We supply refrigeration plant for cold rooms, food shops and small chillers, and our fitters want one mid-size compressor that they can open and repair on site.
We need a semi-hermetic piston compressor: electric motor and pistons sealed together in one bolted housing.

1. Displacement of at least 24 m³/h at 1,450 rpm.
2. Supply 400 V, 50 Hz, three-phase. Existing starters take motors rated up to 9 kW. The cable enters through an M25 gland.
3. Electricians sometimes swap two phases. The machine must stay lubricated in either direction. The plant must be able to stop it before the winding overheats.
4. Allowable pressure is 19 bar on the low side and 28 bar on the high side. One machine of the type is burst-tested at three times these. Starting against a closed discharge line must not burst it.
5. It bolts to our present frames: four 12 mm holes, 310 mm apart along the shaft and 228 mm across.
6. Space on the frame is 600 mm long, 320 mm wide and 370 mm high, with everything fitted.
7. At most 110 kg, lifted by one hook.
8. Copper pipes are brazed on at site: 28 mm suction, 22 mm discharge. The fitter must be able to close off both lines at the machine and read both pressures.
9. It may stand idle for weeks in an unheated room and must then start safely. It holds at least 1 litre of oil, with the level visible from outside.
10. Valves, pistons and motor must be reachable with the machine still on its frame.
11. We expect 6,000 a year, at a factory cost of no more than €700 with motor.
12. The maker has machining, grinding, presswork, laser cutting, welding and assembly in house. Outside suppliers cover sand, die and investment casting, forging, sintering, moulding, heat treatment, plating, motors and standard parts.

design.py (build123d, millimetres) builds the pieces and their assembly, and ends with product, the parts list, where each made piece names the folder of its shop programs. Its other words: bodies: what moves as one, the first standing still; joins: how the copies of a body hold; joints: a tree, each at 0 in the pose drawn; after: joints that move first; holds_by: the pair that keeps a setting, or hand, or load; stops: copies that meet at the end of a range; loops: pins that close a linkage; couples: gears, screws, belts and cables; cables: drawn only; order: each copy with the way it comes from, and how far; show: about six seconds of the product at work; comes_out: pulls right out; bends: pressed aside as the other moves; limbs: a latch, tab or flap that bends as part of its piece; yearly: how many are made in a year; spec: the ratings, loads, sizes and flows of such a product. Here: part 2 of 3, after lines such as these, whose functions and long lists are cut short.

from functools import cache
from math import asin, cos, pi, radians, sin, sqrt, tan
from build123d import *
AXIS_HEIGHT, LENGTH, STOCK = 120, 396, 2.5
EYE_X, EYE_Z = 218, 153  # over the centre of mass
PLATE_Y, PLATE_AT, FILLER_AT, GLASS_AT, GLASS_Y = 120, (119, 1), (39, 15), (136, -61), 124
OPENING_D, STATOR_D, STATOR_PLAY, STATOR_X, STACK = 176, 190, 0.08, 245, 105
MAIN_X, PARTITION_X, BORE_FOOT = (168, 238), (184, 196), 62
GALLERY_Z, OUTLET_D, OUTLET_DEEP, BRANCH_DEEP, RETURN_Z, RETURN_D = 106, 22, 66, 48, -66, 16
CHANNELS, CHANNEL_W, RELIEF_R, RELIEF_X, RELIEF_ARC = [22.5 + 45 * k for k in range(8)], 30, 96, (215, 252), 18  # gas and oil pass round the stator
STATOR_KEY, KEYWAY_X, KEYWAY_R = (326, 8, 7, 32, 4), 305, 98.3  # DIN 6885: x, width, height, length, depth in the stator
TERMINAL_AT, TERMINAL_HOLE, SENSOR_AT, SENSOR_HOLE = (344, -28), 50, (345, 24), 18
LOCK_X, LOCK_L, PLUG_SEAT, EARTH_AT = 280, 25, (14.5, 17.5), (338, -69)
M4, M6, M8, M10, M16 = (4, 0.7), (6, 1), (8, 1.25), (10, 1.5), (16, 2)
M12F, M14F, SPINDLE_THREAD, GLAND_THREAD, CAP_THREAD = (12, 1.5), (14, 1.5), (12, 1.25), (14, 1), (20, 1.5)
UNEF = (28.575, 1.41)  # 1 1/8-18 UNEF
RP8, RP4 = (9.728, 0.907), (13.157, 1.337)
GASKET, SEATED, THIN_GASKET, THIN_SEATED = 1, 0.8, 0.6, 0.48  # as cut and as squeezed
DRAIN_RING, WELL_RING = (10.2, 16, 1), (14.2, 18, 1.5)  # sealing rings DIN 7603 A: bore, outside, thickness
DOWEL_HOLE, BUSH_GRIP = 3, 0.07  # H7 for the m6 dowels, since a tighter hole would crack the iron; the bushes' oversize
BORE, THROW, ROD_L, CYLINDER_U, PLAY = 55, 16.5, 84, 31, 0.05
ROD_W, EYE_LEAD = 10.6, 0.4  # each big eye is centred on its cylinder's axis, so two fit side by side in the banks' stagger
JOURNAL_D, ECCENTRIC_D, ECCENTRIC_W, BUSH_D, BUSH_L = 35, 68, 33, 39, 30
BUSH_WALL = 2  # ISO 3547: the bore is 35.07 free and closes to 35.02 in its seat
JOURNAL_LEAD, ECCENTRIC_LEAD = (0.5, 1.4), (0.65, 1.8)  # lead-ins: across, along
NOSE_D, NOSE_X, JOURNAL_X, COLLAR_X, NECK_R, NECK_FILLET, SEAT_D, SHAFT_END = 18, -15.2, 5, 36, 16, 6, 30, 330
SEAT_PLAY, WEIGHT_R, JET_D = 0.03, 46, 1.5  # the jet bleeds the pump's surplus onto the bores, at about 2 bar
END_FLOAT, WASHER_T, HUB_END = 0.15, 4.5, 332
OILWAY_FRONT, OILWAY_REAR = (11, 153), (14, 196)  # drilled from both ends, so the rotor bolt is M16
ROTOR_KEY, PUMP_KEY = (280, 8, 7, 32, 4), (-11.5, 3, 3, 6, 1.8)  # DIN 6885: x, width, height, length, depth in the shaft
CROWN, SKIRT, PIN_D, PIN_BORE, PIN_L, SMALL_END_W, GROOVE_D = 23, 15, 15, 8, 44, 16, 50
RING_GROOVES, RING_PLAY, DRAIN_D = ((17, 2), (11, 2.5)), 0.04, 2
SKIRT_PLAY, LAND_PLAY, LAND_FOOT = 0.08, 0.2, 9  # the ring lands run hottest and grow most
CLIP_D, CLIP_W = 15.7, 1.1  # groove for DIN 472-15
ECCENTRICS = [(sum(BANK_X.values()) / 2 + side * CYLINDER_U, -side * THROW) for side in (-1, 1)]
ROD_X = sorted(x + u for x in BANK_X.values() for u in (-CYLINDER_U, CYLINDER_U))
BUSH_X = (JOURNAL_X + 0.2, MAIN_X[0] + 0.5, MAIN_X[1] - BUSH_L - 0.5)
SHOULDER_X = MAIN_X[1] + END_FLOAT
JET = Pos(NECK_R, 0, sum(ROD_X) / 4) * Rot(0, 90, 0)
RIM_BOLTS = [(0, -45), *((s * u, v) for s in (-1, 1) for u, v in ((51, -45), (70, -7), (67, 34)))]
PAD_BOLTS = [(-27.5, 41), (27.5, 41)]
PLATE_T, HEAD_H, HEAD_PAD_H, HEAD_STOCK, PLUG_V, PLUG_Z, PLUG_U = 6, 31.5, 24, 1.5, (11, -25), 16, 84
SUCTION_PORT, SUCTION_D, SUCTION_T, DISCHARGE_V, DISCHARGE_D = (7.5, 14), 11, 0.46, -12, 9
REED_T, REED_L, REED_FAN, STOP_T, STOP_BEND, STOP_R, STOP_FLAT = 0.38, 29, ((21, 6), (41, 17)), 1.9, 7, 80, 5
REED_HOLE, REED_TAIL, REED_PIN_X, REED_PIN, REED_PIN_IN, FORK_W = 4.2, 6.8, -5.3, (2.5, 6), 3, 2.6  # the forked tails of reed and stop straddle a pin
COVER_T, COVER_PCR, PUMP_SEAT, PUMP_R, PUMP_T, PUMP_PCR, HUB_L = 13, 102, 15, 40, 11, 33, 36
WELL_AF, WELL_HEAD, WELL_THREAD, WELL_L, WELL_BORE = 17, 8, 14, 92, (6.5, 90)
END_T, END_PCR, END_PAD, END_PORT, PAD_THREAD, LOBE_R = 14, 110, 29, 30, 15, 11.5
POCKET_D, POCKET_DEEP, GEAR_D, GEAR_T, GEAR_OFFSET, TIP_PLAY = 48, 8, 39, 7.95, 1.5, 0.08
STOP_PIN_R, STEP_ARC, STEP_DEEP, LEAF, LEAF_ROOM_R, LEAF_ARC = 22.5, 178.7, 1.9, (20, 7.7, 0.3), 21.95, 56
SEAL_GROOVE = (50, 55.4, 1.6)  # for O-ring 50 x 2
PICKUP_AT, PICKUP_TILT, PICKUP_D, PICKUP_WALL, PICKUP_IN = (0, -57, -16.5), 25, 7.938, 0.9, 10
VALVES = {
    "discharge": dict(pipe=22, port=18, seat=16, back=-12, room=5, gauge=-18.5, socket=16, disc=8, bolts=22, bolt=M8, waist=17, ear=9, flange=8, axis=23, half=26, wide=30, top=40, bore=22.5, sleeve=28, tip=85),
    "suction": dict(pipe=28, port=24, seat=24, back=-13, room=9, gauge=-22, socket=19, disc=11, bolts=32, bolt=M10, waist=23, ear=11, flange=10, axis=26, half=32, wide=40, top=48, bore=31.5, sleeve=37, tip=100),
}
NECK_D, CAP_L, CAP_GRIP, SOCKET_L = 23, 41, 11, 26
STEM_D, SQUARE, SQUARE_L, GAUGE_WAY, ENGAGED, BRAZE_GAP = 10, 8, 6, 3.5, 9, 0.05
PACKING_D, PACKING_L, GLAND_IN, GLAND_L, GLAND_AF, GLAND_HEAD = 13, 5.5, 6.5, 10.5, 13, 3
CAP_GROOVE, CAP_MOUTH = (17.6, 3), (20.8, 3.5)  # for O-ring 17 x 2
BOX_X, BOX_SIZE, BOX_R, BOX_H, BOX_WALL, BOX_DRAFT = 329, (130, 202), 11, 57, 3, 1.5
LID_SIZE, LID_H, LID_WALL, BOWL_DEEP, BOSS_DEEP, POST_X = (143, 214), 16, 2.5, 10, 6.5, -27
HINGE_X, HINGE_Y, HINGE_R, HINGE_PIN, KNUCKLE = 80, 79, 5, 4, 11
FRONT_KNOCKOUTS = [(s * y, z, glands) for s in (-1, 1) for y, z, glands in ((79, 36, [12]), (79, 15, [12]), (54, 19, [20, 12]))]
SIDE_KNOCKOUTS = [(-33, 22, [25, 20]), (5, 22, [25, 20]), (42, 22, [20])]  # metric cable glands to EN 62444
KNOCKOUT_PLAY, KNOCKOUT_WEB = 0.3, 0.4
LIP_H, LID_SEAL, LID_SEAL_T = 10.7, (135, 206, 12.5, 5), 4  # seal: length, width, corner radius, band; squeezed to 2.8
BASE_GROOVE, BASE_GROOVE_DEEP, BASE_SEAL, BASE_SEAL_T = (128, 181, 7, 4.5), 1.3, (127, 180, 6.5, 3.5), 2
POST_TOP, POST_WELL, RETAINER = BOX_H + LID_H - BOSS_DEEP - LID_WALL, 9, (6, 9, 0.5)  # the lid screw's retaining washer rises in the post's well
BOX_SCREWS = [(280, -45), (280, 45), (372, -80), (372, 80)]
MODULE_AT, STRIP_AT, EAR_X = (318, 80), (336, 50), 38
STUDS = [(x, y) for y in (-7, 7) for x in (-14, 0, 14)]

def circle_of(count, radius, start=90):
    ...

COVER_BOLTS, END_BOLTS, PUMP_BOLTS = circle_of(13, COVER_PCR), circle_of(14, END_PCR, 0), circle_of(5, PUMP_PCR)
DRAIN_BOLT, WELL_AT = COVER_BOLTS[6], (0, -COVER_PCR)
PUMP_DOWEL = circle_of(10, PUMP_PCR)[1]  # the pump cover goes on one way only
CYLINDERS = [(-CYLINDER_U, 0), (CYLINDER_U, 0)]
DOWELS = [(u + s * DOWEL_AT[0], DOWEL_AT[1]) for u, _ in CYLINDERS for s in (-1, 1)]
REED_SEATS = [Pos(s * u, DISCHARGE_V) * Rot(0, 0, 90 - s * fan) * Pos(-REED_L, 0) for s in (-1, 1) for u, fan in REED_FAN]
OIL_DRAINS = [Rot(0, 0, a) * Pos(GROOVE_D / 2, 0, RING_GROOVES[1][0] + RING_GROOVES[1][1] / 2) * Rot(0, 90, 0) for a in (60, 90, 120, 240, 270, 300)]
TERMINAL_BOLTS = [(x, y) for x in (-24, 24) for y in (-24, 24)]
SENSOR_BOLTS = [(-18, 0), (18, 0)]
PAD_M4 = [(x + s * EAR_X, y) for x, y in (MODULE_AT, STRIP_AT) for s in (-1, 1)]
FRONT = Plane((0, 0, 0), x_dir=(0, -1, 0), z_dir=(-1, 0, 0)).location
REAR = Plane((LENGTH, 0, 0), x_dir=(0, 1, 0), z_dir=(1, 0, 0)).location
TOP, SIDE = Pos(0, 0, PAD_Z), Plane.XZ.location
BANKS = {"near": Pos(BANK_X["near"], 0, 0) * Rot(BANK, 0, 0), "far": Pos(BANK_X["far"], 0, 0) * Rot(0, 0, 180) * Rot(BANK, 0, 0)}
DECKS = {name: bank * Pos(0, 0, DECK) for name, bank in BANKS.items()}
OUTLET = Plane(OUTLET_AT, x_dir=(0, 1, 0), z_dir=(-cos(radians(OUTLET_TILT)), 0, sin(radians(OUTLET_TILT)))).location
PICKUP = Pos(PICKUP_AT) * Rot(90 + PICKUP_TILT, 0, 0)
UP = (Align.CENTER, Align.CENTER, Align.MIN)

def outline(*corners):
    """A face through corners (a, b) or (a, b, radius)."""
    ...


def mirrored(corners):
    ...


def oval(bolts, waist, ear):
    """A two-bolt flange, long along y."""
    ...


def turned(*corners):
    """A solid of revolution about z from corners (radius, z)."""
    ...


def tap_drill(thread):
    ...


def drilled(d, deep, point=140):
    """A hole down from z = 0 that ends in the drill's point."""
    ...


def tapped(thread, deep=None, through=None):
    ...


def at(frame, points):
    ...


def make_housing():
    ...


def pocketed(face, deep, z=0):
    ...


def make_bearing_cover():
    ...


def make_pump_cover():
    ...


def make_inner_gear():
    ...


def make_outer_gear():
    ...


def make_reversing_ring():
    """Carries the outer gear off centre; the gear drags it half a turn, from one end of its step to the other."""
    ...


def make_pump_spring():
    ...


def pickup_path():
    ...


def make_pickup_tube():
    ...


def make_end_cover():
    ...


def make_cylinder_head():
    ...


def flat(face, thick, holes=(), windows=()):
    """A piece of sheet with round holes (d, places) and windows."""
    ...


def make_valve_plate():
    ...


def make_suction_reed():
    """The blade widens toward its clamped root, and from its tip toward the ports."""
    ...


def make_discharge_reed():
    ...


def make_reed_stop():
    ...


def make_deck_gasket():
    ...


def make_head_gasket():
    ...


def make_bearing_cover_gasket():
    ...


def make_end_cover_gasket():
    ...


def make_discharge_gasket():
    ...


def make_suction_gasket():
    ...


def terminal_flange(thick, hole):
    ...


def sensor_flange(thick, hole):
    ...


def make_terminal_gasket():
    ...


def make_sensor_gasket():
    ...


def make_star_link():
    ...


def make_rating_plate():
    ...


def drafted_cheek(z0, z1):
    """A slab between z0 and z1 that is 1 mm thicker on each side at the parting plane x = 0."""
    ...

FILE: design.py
def neck_root(y, rim, face, side):
    """The neck's fillet at an eccentric's inner face. On the thin side the lead-in runs on over it, so that the rod eyes pass."""
    across, along = ECCENTRIC_LEAD
    end = 4 * side * along
    root = turned((0, -side), (rim, -side), (NECK_R, side / 2, NECK_FILLET), (NECK_R, end), (0, end))
    lead = turned((0, -side * along), (rim, -side * along), (rim - 5 * across, end), (0, end))
    return Pos(0, 0, face) * (root & Pos(0, y) * lead)

def shaft_body(stock):
    """Along z; the eccentrics lie toward +y and -y. With stock, it is the casting."""
    s, r, nose, seat = stock, (JOURNAL_D - PLAY) / 2, (NOSE_D - PLAY) / 2, (SEAT_D - SEAT_PLAY) / 2
    (x1, y1), (x2, y2) = ECCENTRICS
    half, end = ECCENTRIC_W / 2, MAIN_X[0] - END_FLOAT
    lean = 0.6 * bool(stock)  # draft of the faces that are machined
    with BuildPart() as shaft:
        add(turned((0, NOSE_X - s - lean), (nose + s, NOSE_X - s), (nose + s, JOURNAL_X - s - lean), (r + s, JOURNAL_X - s), (r + s, COLLAR_X), (r + STOCK + 0.5, COLLAR_X), (r + STOCK + 0.5, COLLAR_X + 8),
                   (NECK_R, COLLAR_X + 8), (NECK_R, end + s / 10), (r + s, end + s / 10), (r + s, SHOULDER_X + s), (seat + s, SHOULDER_X + s + lean),
                   (seat + s, SHAFT_END + s), (0, SHAFT_END + s + lean)))
        for x, y in ECCENTRICS:
            with Locations((0, y, x)):
                add(Solid.make_cylinder((ECCENTRIC_D - PLAY) / 2 + s, 40, Plane.XY.offset(-20)) & drafted_cheek(-half, half))
        add([neck_root(y, rim, face, side) for y, rim, face, side, _ in shaft_leads() if y * side > 0])
        shoulder = Solid.make_cylinder(25, end + 10 * bool(s) - x2, Plane((0, y2 / 2, x2)))  # takes the thrust
        add([shoulder & drafted_cheek(0, end + s), Solid.make_cylinder(25, x1, Plane((0, y1 / 2, 0))) & drafted_cheek(COLLAR_X + 7, end)])
        with BuildSketch(Plane.XY.offset(COLLAR_X)):  # counterweight
            Circle(WEIGHT_R)
            add(outline((0, 10), (-70, -30), (0, -90), (70, -30)), mode=Mode.INTERSECT)
        add(extrude(amount=26, mode=Mode.PRIVATE) & drafted_cheek(COLLAR_X + 2, x1 - half - 9))
    return shaft.part


def oil_outlets():
    """Each outlet's place along the shaft, the y of its mouth and its depth."""
    rods = [(x, y + ECCENTRIC_D / 2 * (1 if y < 0 else -1)) for x, (_, y) in zip(ROD_X, [ECCENTRICS[0]] * 2 + [ECCENTRICS[1]] * 2)]
    return rods + [(x + BUSH_L / 2, JOURNAL_D / 2) for x in BUSH_X]


def shaft_leads():
    """The edges that enter bushes and rod eyes: y of the axis, radius, the face's place, the way it looks, the lead-in."""
    journals = [(0, (JOURNAL_D - PLAY) / 2, x, side, JOURNAL_LEAD) for x, side in ((JOURNAL_X, -1), (SHOULDER_X, 1))]
    return journals + [(y, (ECCENTRIC_D - PLAY) / 2, x + side * (ECCENTRIC_W / 2 + 1.1), side, ECCENTRIC_LEAD) for x, y in ECCENTRICS for side in (-1, 1)]


def make_crankshaft():
    with BuildPart() as shaft:
        add(shaft_body(0))
        for y, r, x, side, (across, along) in shaft_leads():
            add(Pos(0, y, x) * turned((r - across, 0), (r + across, 0), (r + across, -2 * side * along)), mode=Mode.SUBTRACT)
        add([Pos(0, 0, NOSE_X) * Rot(180, 0, 0) * drilled(*OILWAY_FRONT, 118), Pos(0, 0, SHAFT_END) * (tapped(M16, 34) + drilled(*OILWAY_REAR, 118))], mode=Mode.SUBTRACT)
        add([JET * drilled(JET_D, 11.5), *(Plane((0, y, x), z_dir=(0, y, 0)) * drilled(4, 15) for x, y in oil_outlets())], mode=Mode.SUBTRACT)
        for (x, wide, _, long, deep), d in ((ROTOR_KEY, SEAT_D), (PUMP_KEY, NOSE_D)):
            with BuildSketch(Plane((0, d / 2 - deep, x), x_dir=(0, 0, 1), z_dir=(0, 1, 0))):
                SlotOverall(long, wide)
            extrude(amount=deep + 1, mode=Mode.SUBTRACT)
    return shaft.part


def rod_body(stock):
    """The big eye at the origin, the small one on +x; drafted both ways from z = 0."""
    def eye(bore, outer, wide):
        r, lean, lead = bore / 2 - stock, tan(radians(3)), EYE_LEAD + stock
        top, bottom = wide / 2, -wide / 2
        return turned((r - 0.4 * bool(stock), 0), (r, top - lead), (r + lead, top), (outer / 2 - lean * top, top, 0.8), (outer / 2, 0), (outer / 2 + lean * bottom, bottom, 0.8), (r + lead, bottom), (r, bottom + lead))

    with BuildPart() as rod:
        extrude(outline((30, -24), (48, -9, 25), (ROD_L - 5, -7.5), (ROD_L - 5, 7.5), (48, 9, 25), (30, 24)), 3.3, both=True, taper=3)
        with Locations((0, 0)):
            Hole(ECCENTRIC_D / 2 + 2, 10)
        with Locations((ROD_L, 0)):
            Hole(PIN_D / 2 + 2, 10)
        add([eye(ECCENTRIC_D, ECCENTRIC_D + 12, ROD_W), Pos(ROD_L, 0) * eye(PIN_D + 0.03, PIN_D + 10, SMALL_END_W)])
        split(bisect_by=Plane.YZ.offset(-ECCENTRIC_D / 2 - 5.8))  # where the gate is cut off
    return rod.part


def make_connecting_rod():
    with BuildPart() as rod:
        add(rod_body(0))
        add(Pos(ROD_L + PIN_D / 2 + 5, 0) * Rot(0, 90, 0) * drilled(3, 7), mode=Mode.SUBTRACT)  # catches splash oil
    return rod.part


def piston_room():
    """Under the crown, round the pin's bosses; the pin lies along x."""
    with BuildPart() as room:
        add(turned((0, -SKIRT - 3), (23.5, -SKIRT - 3), (22.8, 4, 5), (20.6, 8, 5), (20.2, CROWN - 7, 3), (0, CROWN - 7)))
        for s in (-1, 1):
            lug = extrude(Plane.YZ * outline((-11.5, -12, 11), (11.5, -12, 11), (13, CROWN), (-13, CROWN)), 30, dir=(s, 0, 0), mode=Mode.PRIVATE)
            add(lug.split(Plane((s * (SMALL_END_W / 2 + 0.8), 0, 0), z_dir=(s, 0, 0.035))), mode=Mode.SUBTRACT)
    return room.part


def make_piston():
    r, land = (BORE - SKIRT_PLAY) / 2, (BORE - LAND_PLAY) / 2
    with BuildPart() as piston:
        add(turned((0, -SKIRT), (r - 0.5, -SKIRT), (r, 0.5 - SKIRT), (r, LAND_FOOT), (land, LAND_FOOT + 1), (land, CROWN - 0.5), (land - 0.5, CROWN), (0, CROWN)))
        add([turned((GROOVE_D / 2, z), (r + 1, z), (r + 1, z + wide + RING_PLAY), (GROOVE_D / 2, z + wide + RING_PLAY)) for z, wide in RING_GROOVES], mode=Mode.SUBTRACT)
        add([drain * Pos(0, 0, 1) * drilled(DRAIN_D, 7) for drain in OIL_DRAINS], mode=Mode.SUBTRACT)  # scraped oil runs back inside
        add(piston_room(), mode=Mode.SUBTRACT)
        Cylinder(PIN_D / 2 + 0.015, BORE + 2, rotation=(0, 90, 0), mode=Mode.SUBTRACT)
        with Locations(*((s * (PIN_L / 2 + 0.1 + CLIP_W / 2), 0) for s in (-1, 1))):
            Cylinder(CLIP_D / 2, CLIP_W, rotation=(0, 90, 0), mode=Mode.SUBTRACT)
    return piston.part


def sleeve(bore, d, long, edge=0):
    with BuildPart() as ring:
        with BuildSketch():
            Circle(d / 2)
            Circle(bore / 2, mode=Mode.SUBTRACT)
        extrude(amount=long)
        if edge:
            chamfer(ring.edges().filter_by(GeomType.CIRCLE).sort_by(SortBy.RADIUS)[-2:], edge)
    return ring.part


def make_piston_pin():
    return sleeve(PIN_BORE, PIN_D, PIN_L, 0.5)


def make_thrust_washer():
    return sleeve(SEAT_D + 0.2, 50, WASHER_T)


def make_rotor_washer():
    return sleeve(17, 48, 6.35)


def hexagon(af, z, high):
    """A hexagon with its corners turned off."""
    with BuildPart() as prism:
        with BuildSketch(Plane.XY.offset(z)):
            RegularPolygon(af / 2, 6, major_radius=False)
        extrude(amount=high)
        corner, edge = af / sqrt(3) + 0.01, 0.062 * af
        add(turned((0, z), (af / 2 - 0.01, z), (corner, z + edge), (corner, z + high - edge), (af / 2 - 0.01, z + high), (0, z + high)), mode=Mode.INTERSECT)
    return prism.part


def make_heater_well():
    with BuildPart() as well:
        add(turned((0, -WELL_L), (5, -WELL_L), (5.5, 0.5 - WELL_L), (5.5, -WELL_THREAD), (6.2, -WELL_THREAD), (7, 0.8 - WELL_THREAD), (7, -2.5), (5.9, -2.5), (5.9, 0), (11, 0), (11, 2), (0, 2)))
        add(hexagon(WELL_AF, 0, WELL_HEAD))
        add(Pos(0, 0, WELL_HEAD) * drilled(*WELL_BORE), mode=Mode.SUBTRACT)  # takes the sump heater
    return well.part

def chamber(v):
    """Along the spindle, from the middle of the port: back seat, end of the thread, neck's shoulder, neck's end."""
    shoulder = CAP_L - v["tip"]
    return v["back"], v["back"] - v["room"] - ENGAGED - spindle_travel(v), shoulder, shoulder - CAP_GRIP


@cache
def valve_casting(kind):
    """Parted on y = 0."""
    v, s = VALVES[kind], 2
    half, wide, top, axis = v["half"], v["wide"] / 2, v["top"], v["axis"]
    end = chamber(v)[3]
    with BuildPart() as casting:
        extrude(Pos(0, 0, -3) * oval(v["bolts"], v["waist"], v["ear"]), v["flange"] + 6)
        reach = v["bolts"] + v["ear"] + 1
        extrude(Plane.YZ * outline(*mirrored([(0, -s - 0.8), (reach, -s), (reach, v["flange"] + 1.5), (0, v["flange"] + 2.3)])), 30, both=True, mode=Mode.INTERSECT)
        with BuildSketch(Plane.XZ):
            add(outline((-v["waist"] + 1, 3), (v["waist"] - 1, 3), (v["waist"] - 1, axis - wide, 2), (half + s, axis - wide, 2), (half + s, top, 2), (-half, top, 2), (-half, axis - wide, 2), (-v["waist"] + 1, axis - wide, 2)))
        block = extrude(amount=wide, both=True, taper=1.5, mode=Mode.PRIVATE)
        add(block & pocketed(outline((-half - 0.1, -wide - 0.1, wide - 2), (2 * half, -wide - 0.1), (2 * half, wide + 0.1), (-half - 0.1, wide + 0.1, wide - 2)), top + 1))  # round toward the neck
        add(Pos(0, 0, axis) * Rot(0, 90, 0) * turned((0, end - s - 0.4), (NECK_D / 2 + s, end - s), (NECK_D / 2 + s, 12 - half), (0, 12 - half)))
    return casting.part


def spot_face(v):
    return 1.5 * v["bolt"][0] + 2


def valve_body(kind):
    v = VALVES[kind]
    back, _, shoulder_x, end = chamber(v)
    along = Pos(0, 0, v["axis"]) * Rot(0, 90, 0)
    cut = dict(mode=Mode.SUBTRACT)
    with BuildPart() as body:
        add(valve_casting(kind))
        with Locations((v["half"] - 100, 0, 0)):
            Box(200, 100, 100, align=UP, mode=Mode.INTERSECT)
        cap, neck, root, groove = CAP_THREAD[0] / 2, NECK_D / 2, CAP_GROOVE[0] / 2, CAP_GROOVE[1]
        add(along * turned((0, end - 5), (0, end), (cap - 1, end), (cap, end + 1), (cap, shoulder_x - groove), (root, shoulder_x - groove), (root, shoulder_x), (neck, shoulder_x), (neck, -v["half"] - 1),
                           (neck + 3, -v["half"] - 1), (neck + 3, end - 5)), **cut)
        # chamber, spindle thread and stuffing box
        bore, room, floor = v["bore"] / 2, back - v["room"], end + GLAND_IN + PACKING_L
        add(along * turned((0, v["half"]), (bore + 0.5, v["half"]), (bore, v["half"] - 0.5), (bore, back), (7, back), (7, room), (SPINDLE_THREAD[0] / 2, room), (SPINDLE_THREAD[0] / 2, floor),
                           (PACKING_D / 2, floor), (PACKING_D / 2, end + GLAND_IN), (GLAND_THREAD[0] / 2, end + GLAND_IN), (GLAND_THREAD[0] / 2, end), (0, end)), **cut)
        add(Rot(180, 0, 0) * drilled(v["port"], v["axis"] - 3), **cut)
        # gauge port, led behind the back seat
        add([Pos(v["gauge"], 0, v["top"]) * tapped(RP8, 6.5, 8), Pos(back - v["room"] + 1, 0, v["top"]) * drilled(GAUGE_WAY, v["top"] - v["axis"] - 4)], **cut)
        with Locations(*((0, s * v["bolts"], v["flange"]) for s in (-1, 1))):
            Hole(v["bolt"][0] / 2 + 0.5, v["flange"] + 1)
            Cylinder(spot_face(v) / 2, 3, align=UP, **cut)
    return body.part


def valve_spindle(kind):
    """Along z, back-seated, in the body's coordinates along the spindle."""
    v = VALVES[kind]
    back, thread_end, _, _ = chamber(v)
    rim, tip, face = v["seat"] / 2 + 2, 4 - v["tip"], back + v["disc"]
    with BuildPart() as spindle:
        add(turned((0, face), (rim - 3, face), (rim, face - 3), (rim, back), (5, back), (5, back - 3), (6, back - 3), (6, thread_end + 1), (STEM_D / 2, thread_end), (STEM_D / 2, tip + 0.5), (STEM_D / 2 - 0.5, tip), (0, tip)))
        with BuildSketch(Plane.XY.offset(tip)):
            Circle(STEM_D)
            Rectangle(SQUARE, SQUARE, mode=Mode.SUBTRACT)
        extrude(amount=SQUARE_L, mode=Mode.SUBTRACT)
    return spindle.part


def spindle_travel(v):
    """From the back seat to where the disc's cone lies in the socket's."""
    return v["half"] - v["socket"] - (v["back"] + v["disc"] - 2)


def valve_socket(kind):
    """Takes copper pipe to EN 12735; its inner end is the valve's seat. It is brazed into the body with brass, which the pipe's silver braze doesn't melt."""
    v = VALVES[kind]
    r, spigot, pipe, seat = v["sleeve"] / 2, v["bore"] / 2 - BRAZE_GAP, v["pipe"] / 2 + PLAY, v["seat"] / 2
    with BuildPart() as socket:
        add(turned((seat, 1 - v["socket"]), (seat + 1, -v["socket"]), (spigot - 0.5, -v["socket"]), (spigot, 0.5 - v["socket"]), (spigot, 0), (r, 0),
                   (r, 14), (r - 0.5, 14.5), (r - 0.5, SOCKET_L), (pipe, SOCKET_L), (pipe, 9), (seat, 9)))
    return socket.part


def make_valve_gland():
    """z = 0 presses the packing; a millimetre is left under the hexagon to take it up."""
    bore, nose, thread, head = STEM_D / 2 + PLAY, PACKING_D / 2 - 0.2, GLAND_THREAD[0] / 2, GLAND_L - GLAND_HEAD
    with BuildPart() as gland:
        add(turned((0, 0), (nose, 0), (nose, 1.5), (thread, 2.2), (thread, head - 1.5), (nose, head - 1.5), (nose, head), (0, head)))
        with BuildSketch(Plane.XY.offset(head)):
            RegularPolygon(GLAND_AF / 2, 6, major_radius=False)
        extrude(amount=GLAND_HEAD)
        Hole(bore, GLAND_L + 1)
    return gland.part


def make_discharge_valve_body():
    return valve_body("discharge")


def make_suction_valve_body():
    return valve_body("suction")


def make_discharge_spindle():
    return valve_spindle("discharge")


def make_suction_spindle():
    return valve_spindle("suction")


def make_discharge_socket():
    return valve_socket("discharge")


def make_suction_socket():
    return valve_socket("suction")


def cap_casting():
    with BuildPart() as cap:
        with BuildSketch() as grip:
            with BuildLine():
                Polyline([p for pair in zip(circle_of(36, 16), circle_of(36, 15.1, 95)) for p in pair], close=True)
            make_face()
        extrude(amount=11, taper=1.5)
        with BuildSketch(Plane.XY.offset(11)):
            RegularPolygon(12, 6, major_radius=False)
        extrude(amount=12, taper=1.5)
        add(turned((0, 23), (11, 23), (10.5, CAP_L, 2), (0, CAP_L)))
        add(turned((0, 0), (9, 0), (8.4, 17), (7.5, 18), (6.7, CAP_L - 3, 1), (0, CAP_L - 3)), mode=Mode.SUBTRACT)
    return cap.part


def make_valve_cap():
    with BuildPart() as cap:
        add(cap_casting())
        Cylinder(tap_drill(CAP_THREAD) / 2, 17, align=UP, mode=Mode.SUBTRACT)
        Cylinder(CAP_THREAD[0] / 2, 14, align=UP, mode=Mode.SUBTRACT)
        mouth, deep = CAP_MOUTH[0] / 2, CAP_MOUTH[1]  # slides over the O-ring
        add(turned((0, 0), (mouth + 0.3, 0), (mouth, 0.6), (mouth, deep), (0, deep)), mode=Mode.SUBTRACT)
    return cap.part


def box_form(inset, z0, z1):
    """The box's drafted outside, set in by inset."""
    with BuildPart() as form:
        for z in (z0, z1):
            with BuildSketch(Plane.XY.offset(z)):
                grow = z * tan(radians(BOX_DRAFT)) - inset
                RectangleRounded(BOX_SIZE[0] + 2 * grow, BOX_SIZE[1] + 2 * grow, BOX_R + grow)
        loft(ruled=True)
    return form.part


def knuckle(y, long, leaf):
    """A hinge knuckle round the pin, on a leaf given by its corners (x, z)."""
    with BuildPart() as lug:
        with BuildSketch(Plane.XZ.offset(-y)):
            with Locations((HINGE_X, BOX_H)):
                Circle(HINGE_R)
            add(outline(*leaf))
        extrude(amount=long / 2, both=True)
    return lug.part


def hinge_holes(d, long=3 * KNUCKLE + 4):
    return [Solid.make_cylinder(d / 2, long, Plane((HINGE_X, s * (HINGE_Y - 1.5 * KNUCKLE - 2), BOX_H), z_dir=(0, s, 0))) for s in (-1, 1)]


def knockout(glands):
    """A sunk disc that hangs by a thin web at the gland's clearance hole; the large ones hold a smaller one."""
    deep, corners = KNOCKOUT_WEB - BOX_WALL, [(0, 1), ((glands[0] + KNOCKOUT_PLAY) / 2 + 0.4, 1)]
    for k, d in enumerate(glands):
        r = (d + KNOCKOUT_PLAY) / 2
        corners += [(r + 0.3, -1)] * k + [(r, deep), (r - 0.5, deep), (r - 1, -1)]
    return turned(*corners, (0, -1))


def band(long, wide, radius, width):
    with BuildSketch() as frame:
        RectangleRounded(long, wide, radius)
        RectangleRounded(long - 2 * width, wide - 2 * width, radius - width, mode=Mode.SUBTRACT)
    return frame.face()


def make_lid_seal():
    return flat(band(*LID_SEAL), LID_SEAL_T)


def make_base_seal():
    return flat(band(*BASE_SEAL), BASE_SEAL_T)


def make_terminal_box():
    lean, post, rear = tan(radians(BOX_DRAFT)), POST_TOP, BOX_SIZE[0] / 2 - 1
    cut = dict(mode=Mode.SUBTRACT)
    with BuildPart() as box:
        add(box_form(0, 0, BOX_H))
        with BuildSketch(Plane.XY.offset(BOX_H - 2.5)):  # rim that the lid closes on
            RectangleRounded(*LID_SIZE, BOX_R + 5)
        extrude(amount=2.5)
        add(Solid.extrude_taper(box_form(0, 0, BOX_H).faces().sort_by(Axis.Z)[-1], (0, 0, LIP_H), 2))
        for s in (-1, 1):
            add(knuckle(s * HINGE_Y, KNUCKLE, [(rear, BOX_H - 2.5), (HINGE_X, BOX_H - 2.5), (HINGE_X, BOX_H), (rear, BOX_H)]))
            extrude(Plane.XZ.offset(-s * HINGE_Y) * outline((rear, 42), (HINGE_X + 2, BOX_H - 3), (rear, BOX_H - 1)), 1.2, both=True)
        room = box_form(BOX_WALL, BOX_WALL, BOX_H + LIP_H + 1)
        add(room.fillet(1, room.faces().sort_by(Axis.Z)[0].edges()), **cut)
        add(hinge_holes(HINGE_PIN - 0.04), **cut)
        # knockouts and label field
        add([Plane((-BOX_SIZE[0] / 2 - z * lean, y, z), z_dir=(-1, 0, -lean)) * knockout(glands) for y, z, glands in FRONT_KNOCKOUTS], **cut)
        add([Plane((x, -BOX_SIZE[1] / 2 - z * lean, z), z_dir=(0, -1, -lean)) * knockout(glands) for x, z, glands in SIDE_KNOCKOUTS], **cut)
        with BuildSketch(Plane((-BOX_SIZE[0] / 2 - 25 * lean, 0, 25), x_dir=(0, -1, 0), z_dir=(-1, 0, -lean))):
            Rectangle(70, 42)
        extrude(amount=0.4, both=True, **cut)
        with BuildSketch(Plane((-BOX_SIZE[0] / 2 - 25 * lean, 0, 25), x_dir=(0, -1, 0), z_dir=(-1, 0, -lean))):
            with Locations((0, 14), (0, -4)):
                Circle(4)
        extrude(amount=-0.9, **cut)
        # post for the lid screw, groove for the base seal, window for the feedthroughs and screw holes
        insert = post - POST_WELL
        with Locations((POST_X, 0)):
            add(turned((0, 0), (9.5, 0), (8, insert - 16), (7, insert - 12), (6.6, post), (0, post)))
            add([turned((0, 0), (6.5, 0), (5, insert - 17, 2), (0, insert - 17)), turned((0, post), (5, post), (4.8, insert), (3.5, insert), (3.5, insert - 14), (0, insert - 14))], **cut)
        extrude(band(*BASE_GROOVE), BASE_GROOVE_DEEP, **cut)
        with BuildSketch(Pos(-BOX_X, 0)):
            add(outline((312, -77, 4), (348, -77, 4), (352, -61, 4), (379, -61, 4), (379, 39, 4), (312, 39, 4)))
            for d, places in ((18, [(LOCK_X, 0)]), (6.6, BOX_SCREWS), (4.5, PAD_M4)):
                with Locations(*places):
                    Circle(d / 2)
        extrude(amount=BOX_WALL, **cut)
    return box.part


def make_box_lid():
    top, wall, rear = BOX_H + LID_H, LID_WALL, LID_SIZE[0] / 2 - 2
    floor, seat = top - BOWL_DEEP, top - BOSS_DEEP
    with BuildPart() as lid:
        with BuildSketch(Plane.XY.offset(BOX_H)):
            RectangleRounded(*LID_SIZE, BOX_R + 5)
        extrude(amount=LID_H, taper=2)
        fillet(lid.faces().sort_by(Axis.Z)[-1].edges(), 4.5)
        for y in (s * (HINGE_Y + k * (KNUCKLE + 0.3)) for s in (-1, 1) for k in (-1, 1)):
            add(knuckle(y, KNUCKLE, [(rear, BOX_H), (HINGE_X, BOX_H), (HINGE_X, BOX_H + 3.5), (rear, BOX_H + 3.5)]))
        with BuildSketch(Plane.XY.offset(BOX_H)):
            RectangleRounded(LID_SIZE[0] - 2 * wall, LID_SIZE[1] - 2 * wall, BOX_R + 5 - wall)
        room = extrude(amount=LID_H - wall, taper=2, mode=Mode.PRIVATE)
        add(room.fillet(1, room.faces().sort_by(Axis.Z)[-1].edges()), mode=Mode.SUBTRACT)
        for x, y in ((-59, 0), *((x, s * 89) for x in (-54, 54) for s in (-1, 1))):  # ribs carry the screw's pull out to the seal
            with BuildSketch(Plane.XY.offset(top - wall).reverse()):
                SlotArc(Edge.make_line((POST_X, 0), (x, y)), 1.5)
            extrude(amount=6, taper=1)
        with Locations((POST_X, 0)):  # bowl, with a boss that keeps the screw out of standing water
            add(turned((0, top - 1), (19.5, top - 1), (16, floor - wall, 3), (0, floor - wall)))
            add(turned((0, top + 1), (22, top + 1), (22, top), (17, top, 2), (14, floor, 1), (11, floor, 1), (9.5, seat, 1.5), (3.3, seat),
                       (3.3, seat - wall), (7.4, seat - wall), (8.9, floor - wall), (8.9, BOX_H), (0, BOX_H)), mode=Mode.SUBTRACT)
        with BuildSketch(Plane.XY.offset(top)):  # label field
            with Locations((40, 0)):
                RectangleRounded(38, 184, 6)
        extrude(amount=-0.4, mode=Mode.SUBTRACT)
        add(hinge_holes(HINGE_PIN + 0.25), mode=Mode.SUBTRACT)
    return lid.part


# Bought parts
def shank(d, long):
    return turned((0, 0), (d / 2, 0), (d / 2, 0.6 - long), (d / 2 - 0.6, -long), (0, -long))


def make_hex_bolt(d, long):
    af, high = {6: (10, 4), 10: (16, 6.4), 16: (24, 10)}[d]
    return hexagon(af, 0, high) + shank(d, long)


def make_socket_screw(d, long):
    head, af = {4: (7, 3), 6: (10, 5), 8: (13, 6), 10: (16, 8)}[d]
    with BuildPart() as screw:
        add([turned((0, 0), (head / 2, 0), (head / 2, 0.9 * d), (0.445 * head, d), (0, d)), shank(d, long)])
        with BuildSketch(Plane.XY.offset(d)):
            RegularPolygon(af / 2, 6, major_radius=False)
        extrude(amount=-0.55 * d, mode=Mode.SUBTRACT)
    return screw.part


def make_pan_screw(d, long):
    with BuildPart() as screw:
        add([turned((0, 0), (d, 0), (d, 0.77 * d, 0.42 * d), (0, 0.77 * d)), shank(d, long)])
        with BuildSketch(Plane.XY.offset(0.77 * d)):
            Rectangle(1.1 * d, 0.2 * d)
            Rectangle(0.2 * d, 1.1 * d)
        extrude(amount=-0.5 * d, mode=Mode.SUBTRACT)
    return screw.part


def make_dowel(d, long):
    r, edge = d / 2, d / 10
    return turned((0, 0), (r - edge, 0), (r, edge), (r, long - edge), (r - edge, long), (0, long))


def make_bush():
    outer = (BUSH_D + BUSH_GRIP) / 2
    bore = outer - BUSH_WALL
    return turned((bore + 0.4, 0), (outer - 0.4, 0), (outer, 1.2), (outer, BUSH_L - 1.2), (outer - 0.4, BUSH_L), (bore + 0.4, BUSH_L), (bore, BUSH_L - 0.4), (bore, 0.4))


def make_socket_plug(thread, long, af, collar=0):
    with BuildPart() as plug:
        add(shank(thread[0], long))
        if collar:
            Cylinder(collar / 2, 3, align=UP)
        with BuildSketch(Plane.XY.offset(3 * bool(collar))):
            RegularPolygon(af / 2, 6, major_radius=False)
        extrude(amount=-6, mode=Mode.SUBTRACT)
    return plug.part


def cone_point():
    return turned((0, 0), (4, 0), (1, -3), (0, -3))


def make_stator_screw():  # keeps the stator against its shoulder; the key takes the torque
    return make_socket_plug(M8, LOCK_L - 2.4, 4) + Pos(0, 0, 3 - LOCK_L) * cone_point()


def make_pipe_plug(thread, af, long):
    """A taper plug; z = 0 at the face, 3 mm of its thread stand out."""
    return hexagon(af, 3, 0.55 * af) + Pos(0, 0, 3) * shank(thread[0], long + 3)


def make_gauge_cap():
    return hexagon(15, 1, 10) + turned((0, 11), (6.5, 11), (5, 14), (0, 14)) + Pos(0, 0, 1) * shank(RP8[0], 6)


def make_sight_glass():
    with BuildPart() as glass:
        Cylinder(22, 3, align=UP)
        with BuildSketch():
            RegularPolygon(21, 12)
        extrude(amount=10)
        add(shank(UNEF[0], 12))
        with Locations((0, 0, 10)):
            Hole(12.5, 0.8)
    return glass.part


def make_lifting_eye():
    with BuildPart() as eye:
        add([turned((0, 0), (12.5, 0), (12.5, 6), (10, 10), (0, 10)), shank(10, 17)])
        with Locations((0, 0, 22.5)):
            Torus(17.5, 5, rotation=(90, 0, 0))
    return eye.part


def make_o_ring(bore, cord):
    return Solid.make_torus((bore + cord) / 2, cord / 2)


def make_split_ring(bore, d, wide, gap):
    return sleeve(bore, d, wide) - Solid.make_box(d, gap, wide).translate((0, -gap / 2, 0))


def make_key(key):
    _, wide, high, long, _ = key
    with BuildPart() as bar:
        with BuildSketch():
            SlotOverall(long, wide)
        extrude(amount=high)
    return bar.part


def make_stator():
    """Along z from the stack's front face, with the dimple for its locking screw on +y and the seat of its key on +x."""
    with BuildPart() as stator:
        add(turned((55.5, 0), ((STATOR_D - STATOR_PLAY) / 2, 0), ((STATOR_D - STATOR_PLAY) / 2, STACK), (55.5, STACK)))
        add(turned((59, -34, 8), (86, -34, 8), (86, STACK + 34, 8), (59, STACK + 34, 8)))
        with PolarLocations(STATOR_D / 2, len(CHANNELS), CHANNELS[0]):
            Box(6, CHANNEL_W, 3 * STACK, mode=Mode.SUBTRACT)
        add(Plane((STATOR_D / 2 - STATOR_KEY[4], 0, STATOR_KEY[0] - STATOR_X), x_dir=(0, 0, 1), z_dir=(1, 0, 0)) * make_key(STATOR_KEY), mode=Mode.SUBTRACT)
        add(Pos(0, STATOR_D / 2, LOCK_X - STATOR_X) * Rot(-90, 0, 0) * cone_point(), mode=Mode.SUBTRACT)
    return stator.part


def make_rotor():
    """Along z like the shaft; the steel weight on its far end ring and the shaft's counterweight cancel the throws' couple."""
    hub, end = SHOULDER_X + WASHER_T, STATOR_X + STACK
    with BuildPart() as rotor:
        add(turned((SEAT_D / 2, hub), (33, hub), (36, STATOR_X - 14), (54, STATOR_X - 14), (55, STATOR_X), (55, end), (54, end + 12), (36, end + 12), (33, HUB_END), (SEAT_D / 2, HUB_END)))
        with Locations((0, SEAT_D / 2, hub)):
            Box(ROTOR_KEY[1], 6.6, HUB_END - hub, align=UP, mode=Mode.SUBTRACT)
        add(Solid.revolve(Plane.XZ * outline((38, end + 12), (53, end + 12), (53, end + 23), (38, end + 23)), 110, Axis.Z).rotate(Axis.Z, 35))
    return rotor.part


def make_terminal_plate():
    with BuildPart() as plate:
        add(terminal_flange(6, []))
        with Locations(*STUDS):
            add([turned((0, -4), (5.5, -4), (5.5, 16), (0, 16)), turned((0, -12), (2.5, -12), (2.5, 28), (0, 28))])
        with BuildSketch(Plane.XY.offset(6)):  # barriers between the phases keep the lugs from turning
            Rectangle(40, 1.5)
            with Locations((-7, -6.5), (7, -6.5)):
                Rectangle(1.5, 13)
        extrude(amount=13)
    return plate.part


def make_sensor_feedthrough():
    with BuildPart() as plate:
        add([sensor_flange(6, []), turned((0, -3), (7, -3), (7, 10), (0, 10))])
        with Locations((-3.5, 0, -10), (3.5, 0, -10)):
            Cylinder(1.2, 28, align=UP)
    return plate.part


def make_box_unit(size):
    """A module or terminal strip with two screw ears."""
    with BuildPart() as unit:
        add(flat(outline((-43, -7, 3), (43, -7, 3), (43, 7, 3), (-43, 7, 3)), 3, [(4.5, [(-EAR_X, 0), (EAR_X, 0)])]))
        Box(*size, align=UP)
    return unit.part


def make_earth_lug():
    with BuildPart() as lug:
        add(flat(outline((-16, -2, 0.5), (-8, -2), (-3, -5.5, 3), (5.5, -5.5, 5), (5.5, 5.5, 5), (-3, 5.5, 3), (-8, 2), (-16, 2, 0.5)), 0.8, [(6.5, [(0, 0)])]))
        with Locations((-13, 0, 2.4)):
            Cylinder(2, 6, rotation=(0, 90, 0))
    return lug.part


def make_suction_strainer():
    with BuildPart() as strainer:
        add(flat(oval(*(VALVES["suction"][k] for k in ("bolts", "waist", "ear"))), 0.8, [(27, [(0, 0)]), (11, [(0, -32), (0, 32)])]))
        add(turned((13.5, 0), (14.3, 0), (14.3, -58), (0, -58), (0, -57.2), (13.5, -57.2)))
        with Locations((0, 0, -43)), PolarLocations(14, 4):
            Box(8, 17, 24, mode=Mode.SUBTRACT)
    return strainer.part


def make_oil_strainer():
    with BuildPart() as strainer:
        add(turned((PICKUP_D / 2, -8), (6, -8), (6, 0), (8, 2), (8, 45), (0, 45), (0, 44), (7, 44), (7, 3), (3, 0), (PICKUP_D / 2, 0)))
        with Locations((0, 0, 24)), PolarLocations(7.5, 4):
            Box(4, 7, 34, mode=Mode.SUBTRACT)
    return strainer.part


# Places, in the housing's coordinates
SHAFT = Plane((0, 0, 0), x_dir=(0, 0, -1), z_dir=(1, 0, 0)).location
COVER, END_COVER = FRONT * Pos(0, 0, SEATED), REAR * Pos(0, 0, SEATED)
PUMP, PUMP_COVER = COVER * Pos(0, 0, PUMP_SEAT - POCKET_DEEP + 0.025), COVER * Pos(0, 0, PUMP_SEAT)
RING, OUTER_GEAR = PUMP, PUMP * Pos(-GEAR_OFFSET, 0)
PLATES = [deck * Pos(0, 0, THIN_SEATED) for deck in DECKS.values()]

HEADS = [plate * Pos(0, 0, PLATE_T + THIN_SEATED) for plate in PLATES]
SUCTION_REEDS = [place for deck in DECKS.values() for place in at(deck * Pos(0, 0, THIN_SEATED - SUCTION_T), CYLINDERS)]
DISCHARGE_REEDS = [plate * Pos(0, 0, PLATE_T) * seat for plate in PLATES for seat in REED_SEATS]
INLET = END_COVER * Pos(0, 0, END_PAD)
VALVE_AT = {"discharge": OUTLET * Pos(0, 0, SEATED), "suction": INLET * Pos(0, 0, 2 * SEATED + 0.8)}
SPINDLE_AT = {kind: VALVE_AT[kind] * Pos(0, 0, v["axis"]) * Rot(0, 90, 0) for kind, v in VALVES.items()}
GLANDS = [SPINDLE_AT[kind] * Pos(0, 0, chamber(v)[3] + GLAND_IN) for kind, v in VALVES.items()]
BOX, EARTH = TOP * Pos(BOX_X, 0), TOP * Pos(EARTH_AT)
TERMINALS, SENSOR = TOP * Pos(*TERMINAL_AT, SEATED), TOP * Pos(*SENSOR_AT, SEATED)
STUD_SEATS = [TERMINALS * Pos(x, y, 16 + 1.21 * (y > 0)) for x, y in STUDS]
LID_SCREW, INSERT = BOX * Pos(POST_X, 0, BOX_H + LID_H - BOSS_DEEP), BOX * Pos(POST_X, 0, POST_TOP - POST_WELL)
PICKUP_END = COVER * PICKUP * Plane(pickup_path() @ 1, z_dir=pickup_path() % 1).location
FLOOR = Pos(0, 0, AXIS_HEIGHT)


def crank_train():
    """For each cylinder, from the pump end: the places of its rod and its piston."""
    train = []
    for k, x in enumerate(ROD_X):
        bank = BANKS["near" if k % 2 else "far"]
        up, centre = (bank * Pos(0, 0, 1)).position - bank.position, Vector(x, ECCENTRICS[k // 2][1], 0)
        along = centre.Y * up.Y
        pin = Vector(x, 0, 0) + up * (along + sqrt(ROD_L**2 - THROW**2 + along**2))
        train.append((Plane(centre, x_dir=pin - centre, z_dir=(1, 0, 0)).location, Plane(pin, x_dir=(1, 0, 0), z_dir=up).location))
    return zip(*train)


RODS, PISTONS = crank_train()


def copies(piece, *places):
    return [FLOOR * place * piece for place in places]


def under(frame):
    """A gasket lies squeezed about the middle of its gap."""
    return frame * Pos(0, 0, (SEATED - GASKET) / 2)


if __name__ == "__main__":
    across, flip = Rot(0, 90, 0), Rot(180, 0, 0)
    thin = Pos(0, 0, (THIN_SEATED - THIN_GASKET) / 2)
    discharge, suction = VALVES.values()
    assembly = Compound(children=[
        *copies(make_housing(), Pos()),  # Housing
        *copies(make_bush(), *(SHAFT * Pos(0, 0, x) for x in BUSH_X)),  # Bearing bush
        *copies(make_crankshaft(), SHAFT),  # Crankshaft
        *copies(make_connecting_rod(), *RODS),  # Connecting rod
        *copies(make_piston(), *PISTONS),  # Piston
        *copies(make_piston_pin(), *(p * across * Pos(0, 0, -PIN_L / 2) for p in PISTONS)),  # Piston pin
        *copies(make_split_ring(12.4, CLIP_D, 1, 3), *(p * across * Pos(0, 0, s * (PIN_L / 2 + 0.1 + CLIP_W / 2) - 0.5) for p in PISTONS for s in (-1, 1))),  # Pin circlip
        *copies(make_split_ring(GROOVE_D + 0.6, BORE, 1.99, 0.25), *(p * Pos(0, 0, RING_GROOVES[0][0] + 0.025) * Rot(0, 0, 45) for p in PISTONS)),  # Compression ring
        *copies(make_split_ring(GROOVE_D + 0.6, BORE, 2.49, 0.25), *(p * Pos(0, 0, RING_GROOVES[1][0] + 0.025) * Rot(0, 0, 225) for p in PISTONS)),  # Oil ring
        *copies(make_bearing_cover_gasket(), under(FRONT)),  # Bearing cover gasket
        *copies(make_bearing_cover(), COVER),  # Bearing cover
        *copies(make_hex_bolt(10, 30), *(COVER * Pos(*p, COVER_T + DRAIN_RING[2] * (p == DRAIN_BOLT)) for p in COVER_BOLTS), *at(END_COVER * Pos(0, 0, END_T), END_BOLTS)),  # Cover bolt
        *copies(sleeve(*DRAIN_RING), COVER * Pos(*DRAIN_BOLT, COVER_T)),  # Drain seal
        *copies(sleeve(*WELL_RING), COVER * Pos(*WELL_AT, COVER_T)),  # Well seal
        *copies(make_heater_well(), COVER * Pos(*WELL_AT, COVER_T + WELL_RING[2])),  # Heater well
        *copies(make_pickup_tube(), COVER * PICKUP),  # Pickup tube
        *copies(make_oil_strainer(), PICKUP_END),  # Oil strainer
        *copies(make_key(PUMP_KEY), Plane((PUMP_KEY[0], NOSE_D / 2 - PUMP_KEY[4], 0), x_dir=(1, 0, 0), z_dir=(0, 1, 0)).location),  # Pump key
        *copies(make_inner_gear(), PUMP),  # Inner gear
        *copies(make_outer_gear(), OUTER_GEAR),  # Outer gear
        *copies(make_reversing_ring(), RING),  # Reversing ring
        *copies(make_pump_spring(), OUTER_GEAR * Plane((sqrt(LEAF_ROOM_R**2 - LEAF[0] ** 2 / 4), 0, GEAR_T / 2), x_dir=(0, 1, 0), z_dir=(-1, 0, 0)).location),  # Pump spring
        *copies(make_dowel(3, 8), PUMP * Pos(0, STOP_PIN_R, -6.3), *(p for deck in DECKS.values() for p in at(deck * Pos(0, 0, -5), DOWELS)), PUMP_COVER * Pos(*PUMP_DOWEL, -5)),  # Dowel
        *copies(make_o_ring(50, 2), PUMP_COVER * Pos(0, 0, SEAL_GROOVE[2] / 2)),  # Pump O-ring
        *copies(make_pump_cover(), PUMP_COVER),  # Pump cover
        *copies(make_hex_bolt(6, 20), *at(PUMP_COVER * Pos(0, 0, PUMP_T), PUMP_BOLTS)),  # Pump bolt
        *copies(make_pipe_plug(RP8, 13, 6), PUMP_COVER * Pos(0, 0, PUMP_T), *(head * Pos(PLUG_U, v, PLUG_Z) * across for head in HEADS for v in PLUG_V)),  # Port plug
        *copies(make_deck_gasket(), *(deck * thin for deck in DECKS.values())),  # Deck gasket
        *copies(make_suction_reed(), *SUCTION_REEDS),  # Suction reed
        *copies(make_valve_plate(), *PLATES),  # Valve plate
        *copies(make_dowel(*REED_PIN), *(p * Pos(REED_PIN_X, 0, -REED_PIN_IN) for p in DISCHARGE_REEDS)),  # Reed pin
        *copies(make_discharge_reed(), *DISCHARGE_REEDS),  # Discharge reed
        *copies(make_reed_stop(), *(p * Pos(0, 0, REED_T) for p in DISCHARGE_REEDS)),  # Reed stop
        *copies(make_socket_screw(4, 8), *(p * Pos(0, 0, REED_T + STOP_T) for p in DISCHARGE_REEDS)),  # Reed screw
        *copies(make_head_gasket(), *(plate * Pos(0, 0, PLATE_T) * thin for plate in PLATES)),  # Head gasket
        *copies(make_cylinder_head(), *HEADS),  # Cylinder head
        *copies(make_hex_bolt(10, 55), *(p for head in HEADS for p in at(head * Pos(0, 0, HEAD_H), RIM_BOLTS))),  # Head bolt
        *copies(make_hex_bolt(10, 50), *(p for head in HEADS for p in at(head * Pos(0, 0, HEAD_PAD_H), PAD_BOLTS))),  # Short head bolt
        *copies(make_socket_plug(M12F, 13, 6, 17), OUTLET * Pos(0, 0, -OUTLET_DEEP)),  # Relief valve
        *copies(sleeve(6, RETURN_D + 0.03, 12, 0.5), SHAFT * Pos(-RETURN_Z, 0, PARTITION_X[0])),  # Oil return valve
        *copies(make_stator(), Plane((STATOR_X, 0, 0), x_dir=(0, 1, 0), z_dir=(1, 0, 0)).location),  # Stator
        *copies(make_key(STATOR_KEY), Plane((STATOR_KEY[0], STATOR_D / 2 - STATOR_KEY[4], 0), x_dir=(1, 0, 0), z_dir=(0, 1, 0)).location),  # Stator key
        *copies(make_stator_screw(), Pos(LOCK_X, 0, STATOR_D / 2 + LOCK_L - 3)),  # Stator screw
        *copies(make_socket_plug(M12F, 12, 6, 17), TOP * Pos(LOCK_X, 0)),  # Screw plug
        *copies(make_thrust_washer(), SHAFT * Pos(0, 0, SHOULDER_X)),  # Thrust washer
        *copies(make_key(ROTOR_KEY), Plane((ROTOR_KEY[0], SEAT_D / 2 - ROTOR_KEY[4], 0), x_dir=(1, 0, 0), z_dir=(0, 1, 0)).location),  # Rotor key
        *copies(make_rotor(), SHAFT),  # Rotor
        *copies(make_rotor_washer(), SHAFT * Pos(0, 0, HUB_END)),  # Rotor washer
        *copies(sleeve(16.2, 27.4, 3.5), SHAFT * Pos(0, 0, HUB_END + 6.35)),  # Rotor spring washer
        *copies(make_hex_bolt(16, 40), SHAFT * Pos(0, 0, HUB_END + 6.35 + 3.5)),  # Rotor bolt
        *copies(make_end_cover_gasket(), under(REAR)),  # End cover gasket
        *copies(make_end_cover(), END_COVER),  # End cover
        *copies(make_discharge_gasket(), under(OUTLET)),  # Discharge gasket
        *copies(make_suction_gasket(), under(INLET), under(INLET * Pos(0, 0, SEATED + 0.8))),  # Suction gasket
        *copies(make_suction_strainer(), INLET * Pos(0, 0, SEATED)),  # Suction strainer
        *copies(make_discharge_valve_body(), VALVE_AT["discharge"]),  # Discharge valve body
        *copies(make_suction_valve_body(), VALVE_AT["suction"]),  # Suction valve body
        *copies(make_discharge_spindle(), SPINDLE_AT["discharge"]),  # Discharge spindle
        *copies(make_suction_spindle(), SPINDLE_AT["suction"]),  # Suction spindle
        *copies(make_discharge_socket(), SPINDLE_AT["discharge"] * Pos(0, 0, discharge["half"])),  # Discharge socket
        *copies(make_suction_socket(), SPINDLE_AT["suction"] * Pos(0, 0, suction["half"])),  # Suction socket
        *copies(sleeve(STEM_D, PACKING_D, PACKING_L), *GLANDS),  # Spindle packing
        *copies(make_valve_gland(), *(p * flip for p in GLANDS)),  # Valve gland
        *copies(make_o_ring(17, 2), *(SPINDLE_AT[k] * Pos(0, 0, chamber(v)[2] - CAP_GROOVE[1] / 2) for k, v in VALVES.items())),  # Cap O-ring
        *copies(make_valve_cap(), *(SPINDLE_AT[k] * Pos(0, 0, chamber(v)[2]) * flip for k, v in VALVES.items())),  # Valve cap
        *copies(make_gauge_cap(), *(VALVE_AT[k] * Pos(v["gauge"], 0, v["top"]) for k, v in VALVES.items())),  # Gauge port
        *copies(make_socket_screw(8, 20), *(VALVE_AT["discharge"] * Pos(0, s * discharge["bolts"], discharge["flange"]) for s in (-1, 1))),  # Discharge valve screw
        *copies(make_socket_screw(10, 25), *(VALVE_AT["suction"] * Pos(0, s * suction["bolts"], suction["flange"]) for s in (-1, 1))),  # Suction valve screw
        *copies(make_sight_glass(), SIDE * Pos(*GLASS_AT, GLASS_Y)),  # Sight glass
        *copies(make_pipe_plug(RP4, 16, 9), SIDE * Pos(*FILLER_AT, PLATE_Y)),  # Filler plug
        *copies(make_rating_plate(), SIDE * Pos(*PLATE_AT, PLATE_Y)),  # Rating plate
        *copies(make_lifting_eye(), Pos(EYE_X, 0, EYE_Z)),  # Lifting eye
        *copies(make_terminal_gasket(), under(TOP * Pos(TERMINAL_AT))),  # Terminal gasket
        *copies(make_terminal_plate(), TERMINALS),  # Terminal plate
        *copies(make_star_link(), TERMINALS * Pos(0, STUDS[-1][1], 16)),  # Star link
        *copies(sleeve(5.1, 9.2, 1.2), *STUD_SEATS),  # Terminal spring washer
        *copies(hexagon(8, 0, 4.7) - Solid.make_cylinder(2.5, 5), *(p * Pos(0, 0, 1.2) for p in STUD_SEATS)),  # Terminal nut
        *copies(make_sensor_gasket(), under(TOP * Pos(SENSOR_AT))),  # Sensor gasket
        *copies(make_sensor_feedthrough(), SENSOR),  # Sensor feedthrough
        *copies(make_hex_bolt(6, 16), *at(TERMINALS * Pos(0, 0, 6), TERMINAL_BOLTS), *at(SENSOR * Pos(0, 0, 6), SENSOR_BOLTS)),  # Feedthrough bolt
        *copies(make_base_seal(), BOX * Pos(0, 0, BASE_GROOVE_DEEP - BASE_SEAL_T)),  # Base seal
        *copies(make_terminal_box(), BOX),  # Terminal box
        *copies(make_socket_screw(6, 12), *at(TOP * Pos(0, 0, BOX_WALL + 1.6), BOX_SCREWS)),  # Box screw
        *copies(sleeve(6.4, 11, 0.7), EARTH),  # Lock washer
        *copies(make_earth_lug(), EARTH * Pos(0, 0, 0.7)),  # Earth lug
        *copies(make_socket_screw(6, 12), EARTH * Pos(0, 0, 3.1)),  # Earth screw
        *copies(sleeve(6.4, 12, 1.6), EARTH * Pos(0, 0, 1.5), *at(TOP * Pos(0, 0, BOX_WALL), BOX_SCREWS)),  # Washer
        *copies(make_box_unit((66, 32, 48)), TOP * Pos(*MODULE_AT, BOX_WALL)),  # Protection module
        *copies(make_box_unit((66, 20, 18)), TOP * Pos(*STRIP_AT, BOX_WALL)),  # Terminal strip
        *copies(make_socket_screw(4, 12), *at(TOP * Pos(0, 0, BOX_WALL + 3), PAD_M4)),  # Module screw
        *copies(turned((3, 0), (3.5, 0), (3.5, -12), (3, -12)), INSERT),  # Insert
        *copies(make_box_lid(), BOX),  # Box lid
        *copies(make_lid_seal(), BOX * Pos(0, 0, BOX_H + LID_H - LID_WALL - LID_SEAL_T)),  # Lid seal
        *copies(turned((0, 0), (1.6, 0), (2, 0.4), (2, 31.6), (1.6, 32), (0, 32)), *(BOX * Pos(HINGE_X, s * HINGE_Y + 16, BOX_H) * Rot(90, 0, 0) for s in (-1, 1))),  # Hinge pin
        *copies(sleeve(6.4, 12, 1.6), LID_SCREW),  # Sealing washer
        *copies(make_pan_screw(6, 20), LID_SCREW * Pos(0, 0, 1.6)),  # Lid screw
        *copies(sleeve(*RETAINER), INSERT * Pos(0, 0, 0.5)),  # Retaining washer
    ])


def point(place, *local):
    return [round(v, 3) for v in (FLOOR * place * Pos(*local or (0, 0, 0))).position]


def way(place, *local):
    return [round(v, 5) for v in (place * Pos(*local or (0, 0, 1))).position - place.position]


def named(name, last=1, first=1):
    return [f"{name}-{k}" for k in range(first, last + 1)]


def made(name, material, finish, **more):
    return {name: {"folder": name.lower().replace(" ", "_"), "material": material, "finish": finish, **more}}


def bought(name, what, finish=None, material=None, **more):
    return {name: {"bought": what, **({"finish": finish} if finish else {}), **({"material": material} if material else {}), **more}}


def thread(size, male, start, end):
    along = lambda p: [0, 0, p] if isinstance(p, (int, float)) else list(p)
    return {"male": male, "d": size[0], "pitch": size[1], "from": along(start), "to": along(end)}


def put(names, place, travel, *local):
    """A step of the assembly: a list of copies, a piece's only copy, or a group."""
    if isinstance(names, str):
        names = [names if names.startswith("@") else f"{names}-1"]
    return {"put": names, "from": way(place, *local), "travel": travel}


def piston_copies(k):
    return [*(f"{name}-{k}" for name in ("Piston", "Piston pin", "Compression ring", "Oil ring")), *named("Pin circlip", 2 * k, 2 * k - 1)]


def piston_set(k):
    """Piston, rod, pin and clips are pushed into the bore from the crankcase; the rings follow from the deck."""
    place, clips = PISTONS[k - 1], named("Pin circlip", 2 * k, 2 * k - 1)
    steps = [{"put": [f"Piston-{k}"]}, put([f"Connecting rod-{k}"], place, 40, 0, 0, -1), put(clips[:1], place, 15, -1, 0, 0), put([f"Piston pin-{k}"], place, 55, 1, 0, 0), put(clips[1:], place, 15, 1, 0, 0)]
    rings = [put([f"{ring}-{k}"], place, 50) for ring in ("Oil ring", "Compression ring")]  # while the piston is pushed up out of the deck
    up = Vector(way(place))
    drop = Vector(0, place.position.Y, place.position.Z).length + CROWN - BORE_FOOT + 1
    centre = Vector(0, RODS[k - 1].position.Y, 0)
    aside = -(centre - up * centre.dot(up)) / 2
    lowered = {"aside": {copy: way(PISTONS[3], 0, 0, -30) for copy in ["Connecting rod-4", *piston_copies(4)]}} if k == 3 else {}
    return [{"group": f"piston {k}", "steps": steps}, {"put": [f"@piston {k}"], "path": [list(-up * drop), list(aside), [-220, 0, 0]], **lowered}, *rings]
